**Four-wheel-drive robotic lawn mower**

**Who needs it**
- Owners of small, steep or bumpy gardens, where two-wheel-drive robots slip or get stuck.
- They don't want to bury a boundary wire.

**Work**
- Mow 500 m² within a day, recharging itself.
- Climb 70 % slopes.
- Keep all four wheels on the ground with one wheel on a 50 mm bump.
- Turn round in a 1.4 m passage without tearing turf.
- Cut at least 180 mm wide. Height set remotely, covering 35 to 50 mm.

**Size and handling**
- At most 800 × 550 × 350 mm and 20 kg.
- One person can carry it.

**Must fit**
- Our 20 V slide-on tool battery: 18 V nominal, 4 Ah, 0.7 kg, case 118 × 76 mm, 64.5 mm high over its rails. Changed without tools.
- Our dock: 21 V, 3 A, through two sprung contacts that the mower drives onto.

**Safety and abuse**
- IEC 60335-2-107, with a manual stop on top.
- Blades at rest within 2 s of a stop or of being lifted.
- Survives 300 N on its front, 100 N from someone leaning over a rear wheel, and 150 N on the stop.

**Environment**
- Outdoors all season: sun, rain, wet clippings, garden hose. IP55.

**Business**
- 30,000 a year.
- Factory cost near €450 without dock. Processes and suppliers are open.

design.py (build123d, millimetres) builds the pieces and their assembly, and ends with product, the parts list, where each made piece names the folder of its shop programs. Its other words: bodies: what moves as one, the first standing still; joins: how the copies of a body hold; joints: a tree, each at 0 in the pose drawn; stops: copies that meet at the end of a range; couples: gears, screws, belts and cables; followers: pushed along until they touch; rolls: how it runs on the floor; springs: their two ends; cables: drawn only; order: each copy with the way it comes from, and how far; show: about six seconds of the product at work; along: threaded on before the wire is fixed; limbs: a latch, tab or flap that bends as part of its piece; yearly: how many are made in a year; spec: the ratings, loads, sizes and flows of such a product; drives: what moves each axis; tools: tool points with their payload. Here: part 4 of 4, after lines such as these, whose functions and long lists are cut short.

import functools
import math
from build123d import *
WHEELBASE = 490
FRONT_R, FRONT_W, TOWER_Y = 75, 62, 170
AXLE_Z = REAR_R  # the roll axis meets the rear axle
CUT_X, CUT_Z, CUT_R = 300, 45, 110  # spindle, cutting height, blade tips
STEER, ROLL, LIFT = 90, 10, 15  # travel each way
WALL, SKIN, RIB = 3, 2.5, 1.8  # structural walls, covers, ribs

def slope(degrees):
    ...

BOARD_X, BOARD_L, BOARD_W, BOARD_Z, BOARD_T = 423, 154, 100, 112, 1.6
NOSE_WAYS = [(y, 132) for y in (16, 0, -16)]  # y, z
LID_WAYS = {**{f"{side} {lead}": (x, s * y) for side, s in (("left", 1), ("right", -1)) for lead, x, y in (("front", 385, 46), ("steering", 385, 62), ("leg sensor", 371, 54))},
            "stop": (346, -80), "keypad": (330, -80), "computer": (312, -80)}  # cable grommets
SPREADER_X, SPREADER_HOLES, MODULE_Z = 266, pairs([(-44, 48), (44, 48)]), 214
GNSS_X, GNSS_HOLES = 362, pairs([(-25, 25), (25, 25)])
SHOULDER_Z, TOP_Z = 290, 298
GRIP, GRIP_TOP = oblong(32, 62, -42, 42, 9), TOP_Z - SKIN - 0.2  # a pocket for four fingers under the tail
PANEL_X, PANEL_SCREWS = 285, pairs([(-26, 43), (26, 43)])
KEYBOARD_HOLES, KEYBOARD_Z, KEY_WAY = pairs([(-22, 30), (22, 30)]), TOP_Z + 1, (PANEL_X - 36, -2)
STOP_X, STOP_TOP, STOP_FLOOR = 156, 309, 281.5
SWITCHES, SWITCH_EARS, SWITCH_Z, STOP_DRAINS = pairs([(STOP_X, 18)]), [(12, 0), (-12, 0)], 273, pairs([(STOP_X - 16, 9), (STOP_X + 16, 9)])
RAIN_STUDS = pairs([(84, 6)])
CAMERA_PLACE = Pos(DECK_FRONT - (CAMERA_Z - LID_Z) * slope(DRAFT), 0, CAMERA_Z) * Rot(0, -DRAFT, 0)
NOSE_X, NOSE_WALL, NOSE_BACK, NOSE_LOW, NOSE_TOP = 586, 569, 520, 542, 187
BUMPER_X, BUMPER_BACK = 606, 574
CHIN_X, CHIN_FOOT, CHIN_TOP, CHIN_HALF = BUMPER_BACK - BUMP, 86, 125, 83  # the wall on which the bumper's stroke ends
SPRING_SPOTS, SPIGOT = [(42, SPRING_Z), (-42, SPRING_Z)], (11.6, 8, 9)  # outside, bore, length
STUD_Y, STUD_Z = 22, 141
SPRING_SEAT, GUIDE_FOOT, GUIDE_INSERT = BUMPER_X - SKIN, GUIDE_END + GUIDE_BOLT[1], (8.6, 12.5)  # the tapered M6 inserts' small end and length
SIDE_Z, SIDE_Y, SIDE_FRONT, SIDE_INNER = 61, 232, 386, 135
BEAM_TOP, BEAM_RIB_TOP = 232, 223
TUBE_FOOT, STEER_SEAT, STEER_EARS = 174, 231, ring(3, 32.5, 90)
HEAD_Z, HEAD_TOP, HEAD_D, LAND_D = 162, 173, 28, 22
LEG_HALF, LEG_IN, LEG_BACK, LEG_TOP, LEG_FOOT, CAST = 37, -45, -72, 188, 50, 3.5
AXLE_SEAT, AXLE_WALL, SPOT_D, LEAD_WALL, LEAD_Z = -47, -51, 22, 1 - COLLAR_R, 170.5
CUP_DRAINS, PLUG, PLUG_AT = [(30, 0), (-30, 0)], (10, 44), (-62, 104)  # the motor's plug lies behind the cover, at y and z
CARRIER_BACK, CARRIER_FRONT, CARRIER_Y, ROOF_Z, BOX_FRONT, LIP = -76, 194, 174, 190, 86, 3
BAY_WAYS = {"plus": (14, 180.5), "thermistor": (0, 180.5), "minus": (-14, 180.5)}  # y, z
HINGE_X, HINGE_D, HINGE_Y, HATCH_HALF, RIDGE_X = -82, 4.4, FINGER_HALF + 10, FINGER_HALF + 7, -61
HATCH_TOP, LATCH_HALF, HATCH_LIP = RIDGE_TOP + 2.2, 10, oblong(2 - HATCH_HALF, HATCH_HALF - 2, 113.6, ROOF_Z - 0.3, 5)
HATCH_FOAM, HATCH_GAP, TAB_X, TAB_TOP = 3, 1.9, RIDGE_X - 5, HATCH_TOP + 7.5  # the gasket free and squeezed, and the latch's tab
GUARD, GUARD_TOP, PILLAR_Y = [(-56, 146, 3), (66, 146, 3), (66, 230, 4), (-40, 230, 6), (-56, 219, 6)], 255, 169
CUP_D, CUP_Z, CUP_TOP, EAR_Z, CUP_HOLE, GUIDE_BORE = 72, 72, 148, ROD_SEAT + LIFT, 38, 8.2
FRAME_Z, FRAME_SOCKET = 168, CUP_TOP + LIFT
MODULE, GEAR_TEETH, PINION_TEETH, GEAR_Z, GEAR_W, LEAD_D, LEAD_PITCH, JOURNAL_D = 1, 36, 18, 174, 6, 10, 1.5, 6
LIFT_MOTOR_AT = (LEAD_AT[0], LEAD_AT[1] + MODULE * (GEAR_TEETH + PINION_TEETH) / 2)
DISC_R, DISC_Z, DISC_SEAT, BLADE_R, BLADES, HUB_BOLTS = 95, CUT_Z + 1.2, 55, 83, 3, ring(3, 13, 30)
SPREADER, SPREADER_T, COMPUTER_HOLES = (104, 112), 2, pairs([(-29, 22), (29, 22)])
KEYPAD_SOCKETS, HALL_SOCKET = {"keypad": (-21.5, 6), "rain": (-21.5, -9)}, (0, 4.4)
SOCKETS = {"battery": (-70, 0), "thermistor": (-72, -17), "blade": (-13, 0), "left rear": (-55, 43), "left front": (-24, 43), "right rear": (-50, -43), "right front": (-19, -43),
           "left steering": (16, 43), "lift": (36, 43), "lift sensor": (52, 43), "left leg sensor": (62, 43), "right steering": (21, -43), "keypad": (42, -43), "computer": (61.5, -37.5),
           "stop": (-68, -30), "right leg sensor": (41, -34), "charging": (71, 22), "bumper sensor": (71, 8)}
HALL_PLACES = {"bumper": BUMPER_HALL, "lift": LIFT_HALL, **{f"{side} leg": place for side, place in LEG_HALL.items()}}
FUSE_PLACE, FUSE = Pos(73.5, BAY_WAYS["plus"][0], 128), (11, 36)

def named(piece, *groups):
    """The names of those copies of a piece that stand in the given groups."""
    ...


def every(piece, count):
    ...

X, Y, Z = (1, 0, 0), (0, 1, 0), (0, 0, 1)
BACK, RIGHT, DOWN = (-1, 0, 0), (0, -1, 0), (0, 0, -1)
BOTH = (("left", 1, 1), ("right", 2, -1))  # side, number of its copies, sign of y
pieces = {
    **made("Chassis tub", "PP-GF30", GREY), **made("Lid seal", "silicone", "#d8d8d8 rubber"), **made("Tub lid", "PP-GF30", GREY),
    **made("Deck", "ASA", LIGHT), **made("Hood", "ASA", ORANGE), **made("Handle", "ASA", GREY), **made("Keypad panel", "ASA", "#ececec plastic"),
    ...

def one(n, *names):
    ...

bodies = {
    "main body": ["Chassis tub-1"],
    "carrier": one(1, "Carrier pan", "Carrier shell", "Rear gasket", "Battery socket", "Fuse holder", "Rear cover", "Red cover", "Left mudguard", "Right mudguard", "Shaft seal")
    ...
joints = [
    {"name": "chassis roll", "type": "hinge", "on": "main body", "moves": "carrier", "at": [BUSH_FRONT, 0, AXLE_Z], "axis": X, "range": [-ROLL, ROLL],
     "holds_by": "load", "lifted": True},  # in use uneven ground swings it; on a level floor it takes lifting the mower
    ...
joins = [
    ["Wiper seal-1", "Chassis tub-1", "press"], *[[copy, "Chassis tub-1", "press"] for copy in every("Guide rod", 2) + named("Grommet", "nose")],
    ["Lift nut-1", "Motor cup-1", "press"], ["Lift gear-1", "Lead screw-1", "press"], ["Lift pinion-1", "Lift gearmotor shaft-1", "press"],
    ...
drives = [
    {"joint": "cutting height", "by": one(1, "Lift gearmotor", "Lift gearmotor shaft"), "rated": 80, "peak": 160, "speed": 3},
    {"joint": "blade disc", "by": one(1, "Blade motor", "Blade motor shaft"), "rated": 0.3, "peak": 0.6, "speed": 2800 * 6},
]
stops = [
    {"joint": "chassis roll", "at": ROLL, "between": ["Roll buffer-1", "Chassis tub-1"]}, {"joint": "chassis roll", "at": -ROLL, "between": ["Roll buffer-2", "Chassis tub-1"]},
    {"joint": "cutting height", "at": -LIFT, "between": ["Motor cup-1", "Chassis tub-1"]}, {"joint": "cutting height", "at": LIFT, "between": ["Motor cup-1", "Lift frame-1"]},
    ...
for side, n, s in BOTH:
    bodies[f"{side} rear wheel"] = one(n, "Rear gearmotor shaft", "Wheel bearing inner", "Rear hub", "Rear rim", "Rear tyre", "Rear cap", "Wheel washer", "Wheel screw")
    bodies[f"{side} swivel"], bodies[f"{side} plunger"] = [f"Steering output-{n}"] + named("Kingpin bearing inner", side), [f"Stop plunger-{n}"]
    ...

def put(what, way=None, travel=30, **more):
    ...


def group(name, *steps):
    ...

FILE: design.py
def sub_assemblies(side, n, s):
    out, inward = (0, s, 0), (0, -s, 0)
    return [  # each rear rim is injection moulded over its hub; so are the tyres over their rims
        group(f"{side} rear drive", put(f"Motor flange-{n}"), put(one(n, "Wheel bearing inner", "Wheel bearing outer"), out),
              put(one(n, "Rear gearmotor", "Rear gearmotor shaft"), inward, 80), put(named("Gearbox bolt", side), inward, 20),
              put(f"Wheel seal-{n}", out, 50), put(f"Flange O-ring-{n}", out, 50)),  # the seal goes over a sleeve on the shaft's hexagon
        group(f"{side} rear wheel", put(f"Rear hub-{n}"), put(f"Rear rim-{n}", out, 50), put(f"Rear tyre-{n}", in_place="poured")),
        group(f"{side} front rim", put(f"Front rim-{n}"), put(f"Front tyre-{n}", in_place="poured"), put(f"Front cap-{n}", out), put(named("Small screw", f"{side} cap"), inward, 20)),
        group(f"{side} front wheel", put(one(n, "Hub motor axle", "Hub motor shell")), put(f"@{side} front rim", out, 70), put(named("Button screw M4", f"{side} rim"), out),
              put(f"Wheel cover-{n}", inward, 50), put(named("Button screw M4", f"{side} cover"), inward, 20))]


def steering_steps(side, n, s):
    """The harness's half of the hub motor's lead is threaded up through the kingpin before the steering motor goes on; its plug hangs below.
    The kingpin is swung from lock to lock, which centres the motor, before the motor's screws are tightened."""
    low, top = zip(named("Kingpin bearing inner", side), named("Kingpin bearing outer", side))
    return [put(list(low), DOWN), put(list(top), Z), put(f"Kingpin seal-{n}", DOWN), put(f"Kingpin-{n}", DOWN, 70), put(f"Kingpin circlip-{n}", Z), put(f"Ring magnet-{n}", Z),
            put(named("Hall board", f"{side} leg"), Z), put(named("Small screw", f"{side} leg sensor"), Z),
            put(one(n, "Steering gearmotor", "Steering output"), Z), put(named("Screw", f"{side} steering"), Z, 20)]


def outer_steps(side, n, s):
    """As the leg goes on, the hanging plug passes its window; the split grommet follows, and the motor is plugged in behind the leg's cover."""
    out, inward = (0, s, 0), (0, -s, 0)
    return [
        put(f"{side.title()} side cover-1", DOWN, 130), put(named("Long screw", f"{side} side"), DOWN, 130),
        put(f"Front leg-{n}", DOWN, 50), put(named("Button screw M4", f"{side} leg"), DOWN, 20), put(f"Leg grommet-{n}", inward, 12),
        put(f"@{side} front wheel", out, 120), put(f"Axle nut-{n}", path=[[0, -26 * s, 0], [0, 0, -60]]), put(f"Motor plug-{n}", inward, 20),
        put(f"Leg cover-{n}", inward, 14), put(named("Button screw M3", f"{side} cover"), inward, 10),
        put(f"@{side} rear wheel", out, 70), put(f"Wheel washer-{n}", out), put(f"Wheel screw-{n}", out), put(f"Rear cap-{n}", out)]


order = [
    *[step for hand in BOTH for step in sub_assemblies(*hand)],
    group("roll shaft", put("Roll shaft-1"), put("Roll bush-1", BACK, 40), put("Roll bush-2", X, 100), put("Shaft circlip-1", BACK), put("Shaft circlip-2", X, 80), put("Shaft seal-1", X, 70),
          put("Shaft O-ring-1", X, 50), put("Cable bush-1", BACK), put("Cable bush-2", X)),
    group("hatch", put("Battery hatch-1"), put("Hatch gasket-1", X)),
    group("carrier shell", put("Carrier shell-1"), put(named("Grommet", "bay"), X, 8), put("Battery socket-1", BACK, 140), put(every("Socket screw", 4), Z), put("Fuse holder-1", DOWN, 70),
          put(every("Roll buffer", 2), Z), put("Battery pack-1", BACK, 140),
          put("@hatch", DOWN, 20, turn={"at": [HINGE_X, 0, AXLE_Z], "axis": RIGHT, "angle": 90})),
    group("rear cover", put("Rear cover-1"), put("Red cover-1", Z), put(named("Small screw", "red"), DOWN)),
    group("carrier", put("Carrier pan-1"), put(["@left rear drive", "@right rear drive"], Z, 50), put(named("Long screw", "lugs"), Z), put("@roll shaft", Z, 40),
          put(["Rear gasket-1"] + every("Front gasket", 2), Z), put("@carrier shell", Z, 60), put(named("Sealing screw", "carrier"), Z, 100),
          put(one(1, "Left mudguard", "Right mudguard"), Z), put(named("Screw", "guards"), Z), put("@rear cover", Z, 50), put(named("Screw", "cover"), Z, 40)),
    group("bumper", put("Bumper-1"), put(["Bumper magnet-1"] + every("Bumper insert", 2), BACK)),
    group("nose", put("Nose-1"), put(every("Charging contact", 2), X), put(named("Button screw M3", "contacts"), X), put(named("Nut M3", "contacts"), BACK),
          put(named("Hall board", "bumper"), BACK, 50), put(named("Small screw", "bumper sensor"), BACK), put(every("Bumper spring", 2), X), put("@bumper", X, 50),
          put(every("Shoulder screw", 2), BACK, 80)),
    group("spindle", put(one(1, "Blade motor", "Blade motor shaft")), put("Disc hub-1", DOWN), put(named("Large washer", "hub"), DOWN), put(named("Button screw M4", "hub"), DOWN),
          put("Set screw-1", X)),
    group("carriage", put("Motor cup-1"), put(["Lift nut-1", "Magnet-1"], Z), put("Cup O-ring-1", Z, 80), put("@spindle", Z, 110), put(named("Spindle screw", "motor"), DOWN),
          put("Lead screw-1", DOWN, 70)),
    group("lift frame", put("Lift frame-1"), put(one(1, "Lift gearmotor", "Lift gearmotor shaft"), DOWN), put(named("Button screw M3", "lift"), Z), put("Lift pinion-1", Z),
          put("Pinion retainer-1", Z), put(named("Hall board", "lift"), Z), put(named("Small screw", "lift sensor"), Z)),
    group("front beam", put("Front beam-1"), *[step for hand in BOTH for step in steering_steps(*hand)]),
    group("keypad panel", put("Keypad panel-1"), put("Display glass-1", Z)),
    group("camera housing", put("Camera housing-1"), put(every("Lens glass", 2), X)),
    group("deck", put("Deck-1"), put("Hood-1", Z), put(named("Small screw", "hood"), DOWN), put("Keypad board-1", Z), put(named("Small screw", "keypad"), Z), put(["Key mat-1", "Panel gasket-1"], Z),
          put("@keypad panel", Z), put(named("Small screw", "panel"), DOWN), put("Stop spring-1", Z), put("Stop button-1", Z, 40), put(named("Large washer", "stop"), DOWN),
          put(named("Screw", "stop"), DOWN), *[put(one(n, "Stop switch", "Stop plunger"), DOWN) for n in (1, 2)], put(named("Small screw", "left switch", "right switch"), DOWN),
          put(named("Button screw M3", "rain"), Z), put(named("Nut M3", "rain"), DOWN), put("Handle-1", DOWN, 50), put(named("Screw", "handle"), DOWN, 40),
          put("@camera housing", X), put("Stereo camera-1", path=[[-14, 0, 0], [0, 0, -70]]), put(named("Small screw", "camera"), BACK, 12)),
    group("computer", put("Heat spreader-1"), put("Vision computer-1", Z), put(named("Button screw M3", "computer"), DOWN)),
    group("top", put("Tub lid-1"), put(named("Grommet", "lid") + ["Vent-1"], Z), put(["@computer", "Satellite module-1"], Z, 70), put(named("Small screw", "modules"), Z), put("@front beam", Z, 80),
          put("@deck", Z, 110), put(named("Sealing screw", "deck"), DOWN, 90), put(one(1, "Left tower", "Right tower"), Z, 100), put(named("Screw", "towers"), DOWN)),
    group("disc", put("Blade disc-1"), put(every("Blade insert", BLADES), Z), put(every("Blade", BLADES), DOWN), put(every("Blade screw", BLADES), DOWN)),
    put("Chassis tub-1"), put("Wiper seal-1", Z, 110), put(named("Grommet", "nose"), BACK, 12),
    put("@nose", X, 60), put(named("Sealing screw", "nose"), BACK, 20),
    put("@carrier", BACK, 80), put("Pivot clamp-1", Z, 100), put(named("Long screw", "clamp"), Z),
    put("Main board-1", Z, 100), put(named("Small screw", "board"), Z), put(every("Guide rod", 2), Z, 120), put("@carriage", Z, 160),
    put("@lift frame", Z, 100), put(named("Screw", "frame"), Z, 90), put("Lift gear-1", Z), put("Gear retainer-1", Z),
    put("Lid seal-1", Z), put("@top", Z, 60), put(named("Long screw", "rim"), DOWN, 150),
    *[step for hand in BOTH for step in outer_steps(*hand)],
    put("Shield-1", DOWN), put(named("Spindle screw", "shield"), DOWN), put("@disc", DOWN), put(named("Button screw M4", "disc"), DOWN),
]

# The electrics
#   VBAT  18 V (21 V full): battery pack -> socket -> 30 A fuse in the lead -> two cores of 2.5 mm2 -> main board, 25 A fuse
#   DOCK  21 V, 3 A: contacts -> fuse -> charge switch -> diode -> VBAT; the controller shuts the switch only from 0 to 45 C at the pack's thermistor, and until it is full
#   VM    18 V, 20 A: VBAT through the motor switch; it feeds every motor, and the controller keeps the sum of their peaks within 20 A
#         with the switch open, +5V holds it at 4.6 V through a diode and a resistor: the wheel drivers stay awake and short their windings, and no motor can drive
#   +5V   3 A, step-down from VBAT: vision computer (which feeds camera and satellite module), Hall sensors of the wheel motors
#   +3V3  0.5 A, from +5V: controller, tilt sensor, encoders, Hall boards, keypad with display and beeper
#   on and off           the power key or the dock starts +5V, and the controller holds it; it lets go at the power key or with a flat pack
#   rear wheel motors    4.5 A peak   MCT8316Z each     3 phases and 3 Hall sensors, through the roll shaft
#   front hub motors     3.5 A peak   MCT8316Z each     the same, through a plug in the leg, the kingpin and the front beam
#   steering motors      2 A peak     DRV8871 each      2 leads and the encoder's 3, along the front beam
#   lift motor           0.5 A peak   DRV8871           2 leads and the encoder's 4; the lift's Hall board gives the top position, and the encoder the height from there
#   blade motor          10 A peak    its own driver    supply, speed, brake and turns, in a slack loop; the beeper sounds before it starts
#   stop button          two closed switches, each with its own transistor in the motor switch's gate and its own input; either, or a broken lead, opens it until a key restarts
#   lift sensors         a Hall board at each kingpin; a dropped leg, a lost magnet or a broken lead reads as no field, and the controller brakes the blade
#   tilt sensor          stops the blade when the mower is tilted; a raised tail shows as pitch with both rear motors running free
#   bumper               its Hall board reads the stroke; the drives brake from 2 mm, and stop within the other 18
def lead(d, *stations, bend=None):
    """A cable through stations (x, y, z), with a bend of three diameters (its own, or the jacket's that it lies in) at each; a body's name holds for the stations after it."""
    body, spots, owners = "main body", [], []
    for station in stations:
        if isinstance(station, str):
            body = station
        else:
            spots.append(Vector(*station))
            owners.append(body)
    ways = [(b - a).normalized() for a, b in zip(spots, spots[1:])]
    through = [(owners[0], spots[0], ways[0])]
    for owner, spot, come, go in zip(owners[1:], spots[1:], ways, ways[1:]):
        back = 3.05 * (bend or d) * slope(come.get_angle(go) / 2)
        through += [(owner, spot - come * back, come), (owner, spot + go * back, go)]
    through.append((owners[-1], spots[-1], ways[-1]))
    return {"d": d, "finish": "black rubber", "through": [[owner, [round(v, 1) for v in spot], [round(v, 3) for v in way]] for owner, spot, way in through]}


def plugged(socket, z):
    """The last two stations of a cable that comes over at height z and down into its socket on the main board."""
    x, y = SOCKETS[socket]
    return (BOARD_X + x, y, z), (BOARD_X + x, y, BOARD_Z + BOARD_T + 5)


def from_sensor(name, clear):
    """The first two stations of a cable that leaves a Hall board, along its face."""
    return [tuple((HALL_PLACES[name] * Pos(HALL_SOCKET[0], HALL_SOCKET[1] + y, BOARD_T + 2)).position) for y in (1, clear)]


def down_through(way, above, below):
    return (*LID_WAYS[way], above), (*LID_WAYS[way], below)


def through_shaft(y, z, back, front):
    """From where a cable lines up with the roll shaft's bore to where it turns aside in the tub."""
    return (back, y, AXLE_Z + z), "main body", (front, y, AXLE_Z + z)


def from_pack(pole, x):
    y, z = BAY_WAYS[pole]
    return "carrier", (49, y, z), (x, y, z)


KEYPAD_PLUGS = {name: (PANEL_X + x - 2, y, KEYBOARD_Z + BOARD_T + 2) for name, (x, y) in KEYPAD_SOCKETS.items()}
PLUG_Z, COMPUTER_Z, OVER_RIBS, OVER_BEAM = KEYPAD_PLUGS["keypad"][2], MODULE_Z + SPREADER_T + 4, BEAM_RIB_TOP + 3.3, BEAM_TOP + 3
FUSE_X, FUSE_Y, FUSE_Z = FUSE_PLACE.position
# Plugs at the boards, ring terminals and ties aren't drawn; each lead is threaded through its grommet before its plug's housing is clipped on
# The leads that pass the lid have 150 mm to spare, coiled in the tub, so that the top can be lifted and they can be unplugged
cables = [
    lead(3.5, *from_pack("plus", FUSE_X), (FUSE_X, FUSE_Y, FUSE_Z + FUSE[1] - 1)),
    lead(3.5, "carrier", (FUSE_X, FUSE_Y, FUSE_Z + 1), (FUSE_X, FUSE_Y, AXLE_Z + 2), *through_shaft(3.2, 2, 96, 259.5), (259.5, -50, AXLE_Z + 2), (292, -50, AXLE_Z + 2), (320, -50, 150), (353, -38, 150),
         *[(x, y + 3.6, z) for x, y, z in plugged("battery", 150)]),
    lead(3.5, *from_pack("minus", FUSE_X), (FUSE_X, -FUSE_Y, AXLE_Z + 2), *through_shaft(-3.2, 2, 96, 255.5), (255.5, -54, AXLE_Z + 2), (294, -54, AXLE_Z + 2), (320, -54, 145), (353, -42, 145),
         *[(x, y - 3.6, z) for x, y, z in plugged("battery", 145)]),
    lead(2, *from_pack("thermistor", FUSE_X), *through_shaft(0, 5, FUSE_X, 257.5), (257.5, -58, AXLE_Z + 5), (294, -58, AXLE_Z + 5), (320, -58, 140), (346, -42, 136), *plugged("thermistor", 134)),
    lead(4.5, "carrier", (20, 56, AXLE_Z - 2.8), (72, 56, AXLE_Z - 2.8), *through_shaft(2.6, -2.8, 72, 261.5), (261.5, -50, AXLE_Z - 2.8), (306, -50, AXLE_Z - 2.8), (336, -47, 128),
         (340, -30, 160), (368, -10, 160), *plugged("left rear", 160)),
    lead(4.5, "carrier", (20, -56, AXLE_Z - 2.8), (72, -56, AXLE_Z - 2.8), *through_shaft(-2.6, -2.8, 72, 256.8), (256.8, -63, AXLE_Z - 2.8), (306, -63, AXLE_Z - 2.8),
         (340, -63, 140), *plugged("right rear", 140)),
    lead(6, "carriage", (CUT_X, -8, CUP_Z + WALL + 61), (CUT_X, -8, 174), "main body", (365, -26, 174), *plugged("blade", 174)),
    lead(3.5, (CUT_X + 11, LIFT_MOTOR_AT[1], FRAME_Z - 54), (330, 68, FRAME_Z - 54), (350, 61, 134), (412, 56, 134), *plugged("lift", 134)),
    lead(2.5, *from_sensor("lift", 16), (300, 22, 191), (360, 22, 191), *plugged("lift sensor", 191)),
    lead(2.5, *[(x, y, SWITCH_Z - 8) for x, y in SWITCHES]),
    lead(3.5, (*SWITCHES[1], SWITCH_Z - 7), (STOP_X, -34, SWITCH_Z - 7), (200, -34, 270), *down_through("stop", 246, 160), *plugged("stop", 160)),
    lead(2.5, *from_sensor("bumper", 26), (530, *NOSE_WAYS[1]), (506, *NOSE_WAYS[1]), *plugged("bumper sensor", NOSE_WAYS[1][1])),
    lead(4, KEYPAD_PLUGS["keypad"], (KEY_WAY[0], 2, PLUG_Z), (KEY_WAY[0], 2, 262), *down_through("keypad", 254, 176), (400, -72, 176), (425, -50, 176), *plugged("keypad", 176)),
    lead(4, (285, -26, COMPUTER_Z), *down_through("computer", COMPUTER_Z, 167), (400, -30, 167), *plugged("computer", 167)),
    lead(3, tuple((CAMERA_PLACE * Pos(-SKIN - 2, 0, 0)).position), (500, 0, OVER_BEAM), (420, 36, 244), (352, 36, 244), (325, 12, COMPUTER_Z), (SPREADER_X + 33, 12, COMPUTER_Z)),
    lead(3, (GNSS_X - 17, -8, COMPUTER_Z), (SPREADER_X + 33, -8, COMPUTER_Z)),
]
for side, n, s in BOTH:
    inboard, (plug_y, plug_z), dock = lambda r, z: (WHEELBASE, s * (TOWER_Y - r), z), PLUG_AT, NOSE_WAYS[1 - s]
    cables += [
        lead(4.5, f"{side} leg", inboard(-LEG_BACK - 7.5, FRONT_R + 5), inboard(-plug_y, plug_z + 1)),
        lead(4.5, f"{side} leg", inboard(-plug_y, plug_z + PLUG[1] - 1), inboard(-plug_y, LEAD_Z + 3.4), inboard(18, HEAD_Z + 3), inboard(-2.5, HEAD_Z + 3), inboard(-2.5, OVER_RIBS), inboard(20, OVER_RIBS),
             "main body", (474, s * 122, OVER_RIBS), (462, s * 82, OVER_RIBS), (458, s * 18, OVER_RIBS), (420, s * 18, OVER_BEAM),  # a loose bight of 45 mm, of which full lock takes 28
             *down_through(f"{side} front", OVER_BEAM, 182), *plugged(f"{side} front", 146)),
        lead(4.5, (479.5, s * 147.5, STEER_SEAT + 3.5), (470, s * 130, STEER_SEAT + 3), (461, s * 116, OVER_RIBS + 1), (448, s * 86, OVER_RIBS + 1), (420, s * 62, OVER_BEAM),
             *down_through(f"{side} steering", OVER_BEAM, 152), *plugged(f"{side} steering", 152)),
        lead(2.5, *from_sensor(f"{side} leg", 9.5), (446, s * 150, OVER_RIBS), (432, s * 96, OVER_RIBS), (416, s * 72, OVER_BEAM + 5), *down_through(f"{side} leg sensor", OVER_BEAM + 6, 185),
             (410, s * 30, 185), *plugged(f"{side} leg sensor", 185)),
        lead(2.5, (NOSE_WALL - 6, s * STUD_Y, STUD_Z), (550, s * STUD_Y, STUD_Z), (530, *dock), (506, *dock), *[(x, y + 2 * s, z) for x, y, z in plugged("charging", dock[1] + 2 - 2 * s)]),
        lead(1.5, (RAIN_STUDS[0][0], s * RAIN_STUDS[0][1], TOP_Z - 7), (RAIN_STUDS[0][0], s * RAIN_STUDS[0][1], 276), (122, s - 28, 276), (200, s - 28, 276), (KEY_WAY[0], s - 6, 276),
             (KEY_WAY[0], s - 6, PLUG_Z), Vector(KEYPAD_PLUGS["rain"]) + (0, 0.6 * s, 0))]

product = {
    "name": "Four-wheel-drive robotic lawn mower",
    "yearly": 30000,
    "pieces": pieces, "bodies": bodies, "joins": joins, "joints": joints, "stops": stops, "drives": drives,
    "limbs": [{"name": "latch", "of": "Battery hatch-1", "box": [[HINGE_X + 4, -LATCH_HALF - 0.2, ROOF_Z], [RIDGE_X + 5, LATCH_HALF + 0.2, TAB_TOP + 1]],
               "at": [HINGE_X + 4, 0, ROOF_Z + 2], "axis": RIGHT, "range": [0, 6]}],
    "followers": [{"joint": f"{side} plunger", "between": [f"Stop plunger-{n}", "Stop button-1"], "toward": -1} for side, n, _ in BOTH],
    "couples": [
        {"follows": "lead screw", "drive": "cutting height", "ratio": -360 / LEAD_PITCH, "between": ["Lead screw-1", "Lift nut-1"]},
        {"follows": "lift pinion", "drive": "lead screw", "ratio": -GEAR_TEETH / PINION_TEETH, "between": ["Lift pinion-1", "Lift gear-1"]}],
    "springs": [{"copy": "Stop spring-1", "from": ["main body", [STOP_X, 0, STOP_FLOOR]], "to": ["stop button", [STOP_X, 0, STOP_TOP - SKIN]]}]
    + [{"copy": f"Bumper spring-{n}", "from": ["main body", [CHIN_X, *spot]], "to": ["bumper", [SPRING_SEAT, *spot]]} for n, spot in enumerate(SPRING_SPOTS, 1)],
    "rolls": {"along": X, "wheels": [[f"{side} {end} drive", f"{end.title()} tyre-{n}"] for end in ("rear", "front") for side, n, _ in BOTH]},
    "tools": [{"on": "Blade-1", "at": [CUT_X + CUT_R, 0, CUT_Z], "payload_kg": 0}],
    "cables": cables,
    "order": order,
    "show": [
        {"move": {"chassis roll": 7}, "seconds": 0.5},
        {"move": {"chassis roll": 0, "cutting height": -LIFT, "blade disc": 720}, "seconds": 0.9},
        {"move": {"roll": 450, "blade disc": 3600}, "seconds": 1.6, "steady": True},
        {"move": {"roll": 600, "left steering": 40, "right steering": 28, "blade disc": 5040}, "seconds": 1},
        {"move": {"left steering": -71, "right steering": 71, "blade disc": 6480}, "seconds": 1.2},
        {"move": {"left steering": 0, "right steering": 0, "cutting height": LIFT, "blade disc": 7200}, "seconds": 1.2}],
    "spec": {"grams": 17000,
             "size": [717, 487, 310], "volts": 18, "watts": 120, "ip": 55,
             "loads": [  # carried by its handle, lifted by a side, leant on, run into a wall, and the drives at their peaks
                 {"on": "Handle-1", "newtons": 170, "way": Z, "at": [47, 0, GRIP_TOP - SKIN]}, {"on": "Left side cover-1", "newtons": 80, "way": Z, "at": [250, SIDE_Y, SIDE_Z]},
                 {"on": "Left mudguard-1", "newtons": 100, "way": DOWN, "at": [0, 210, GUARD_TOP]}, {"on": "Bumper-1", "newtons": 300, "way": BACK, "at": [BUMPER_X, 0, 97]},
                 {"joint": "stop button", "newtons": 150}, {"joint": "left rear drive", "newton_metres": 10}, {"joint": "left front drive", "newton_metres": 7},
                 {"joint": "left steering", "newton_metres": 8}]},
}
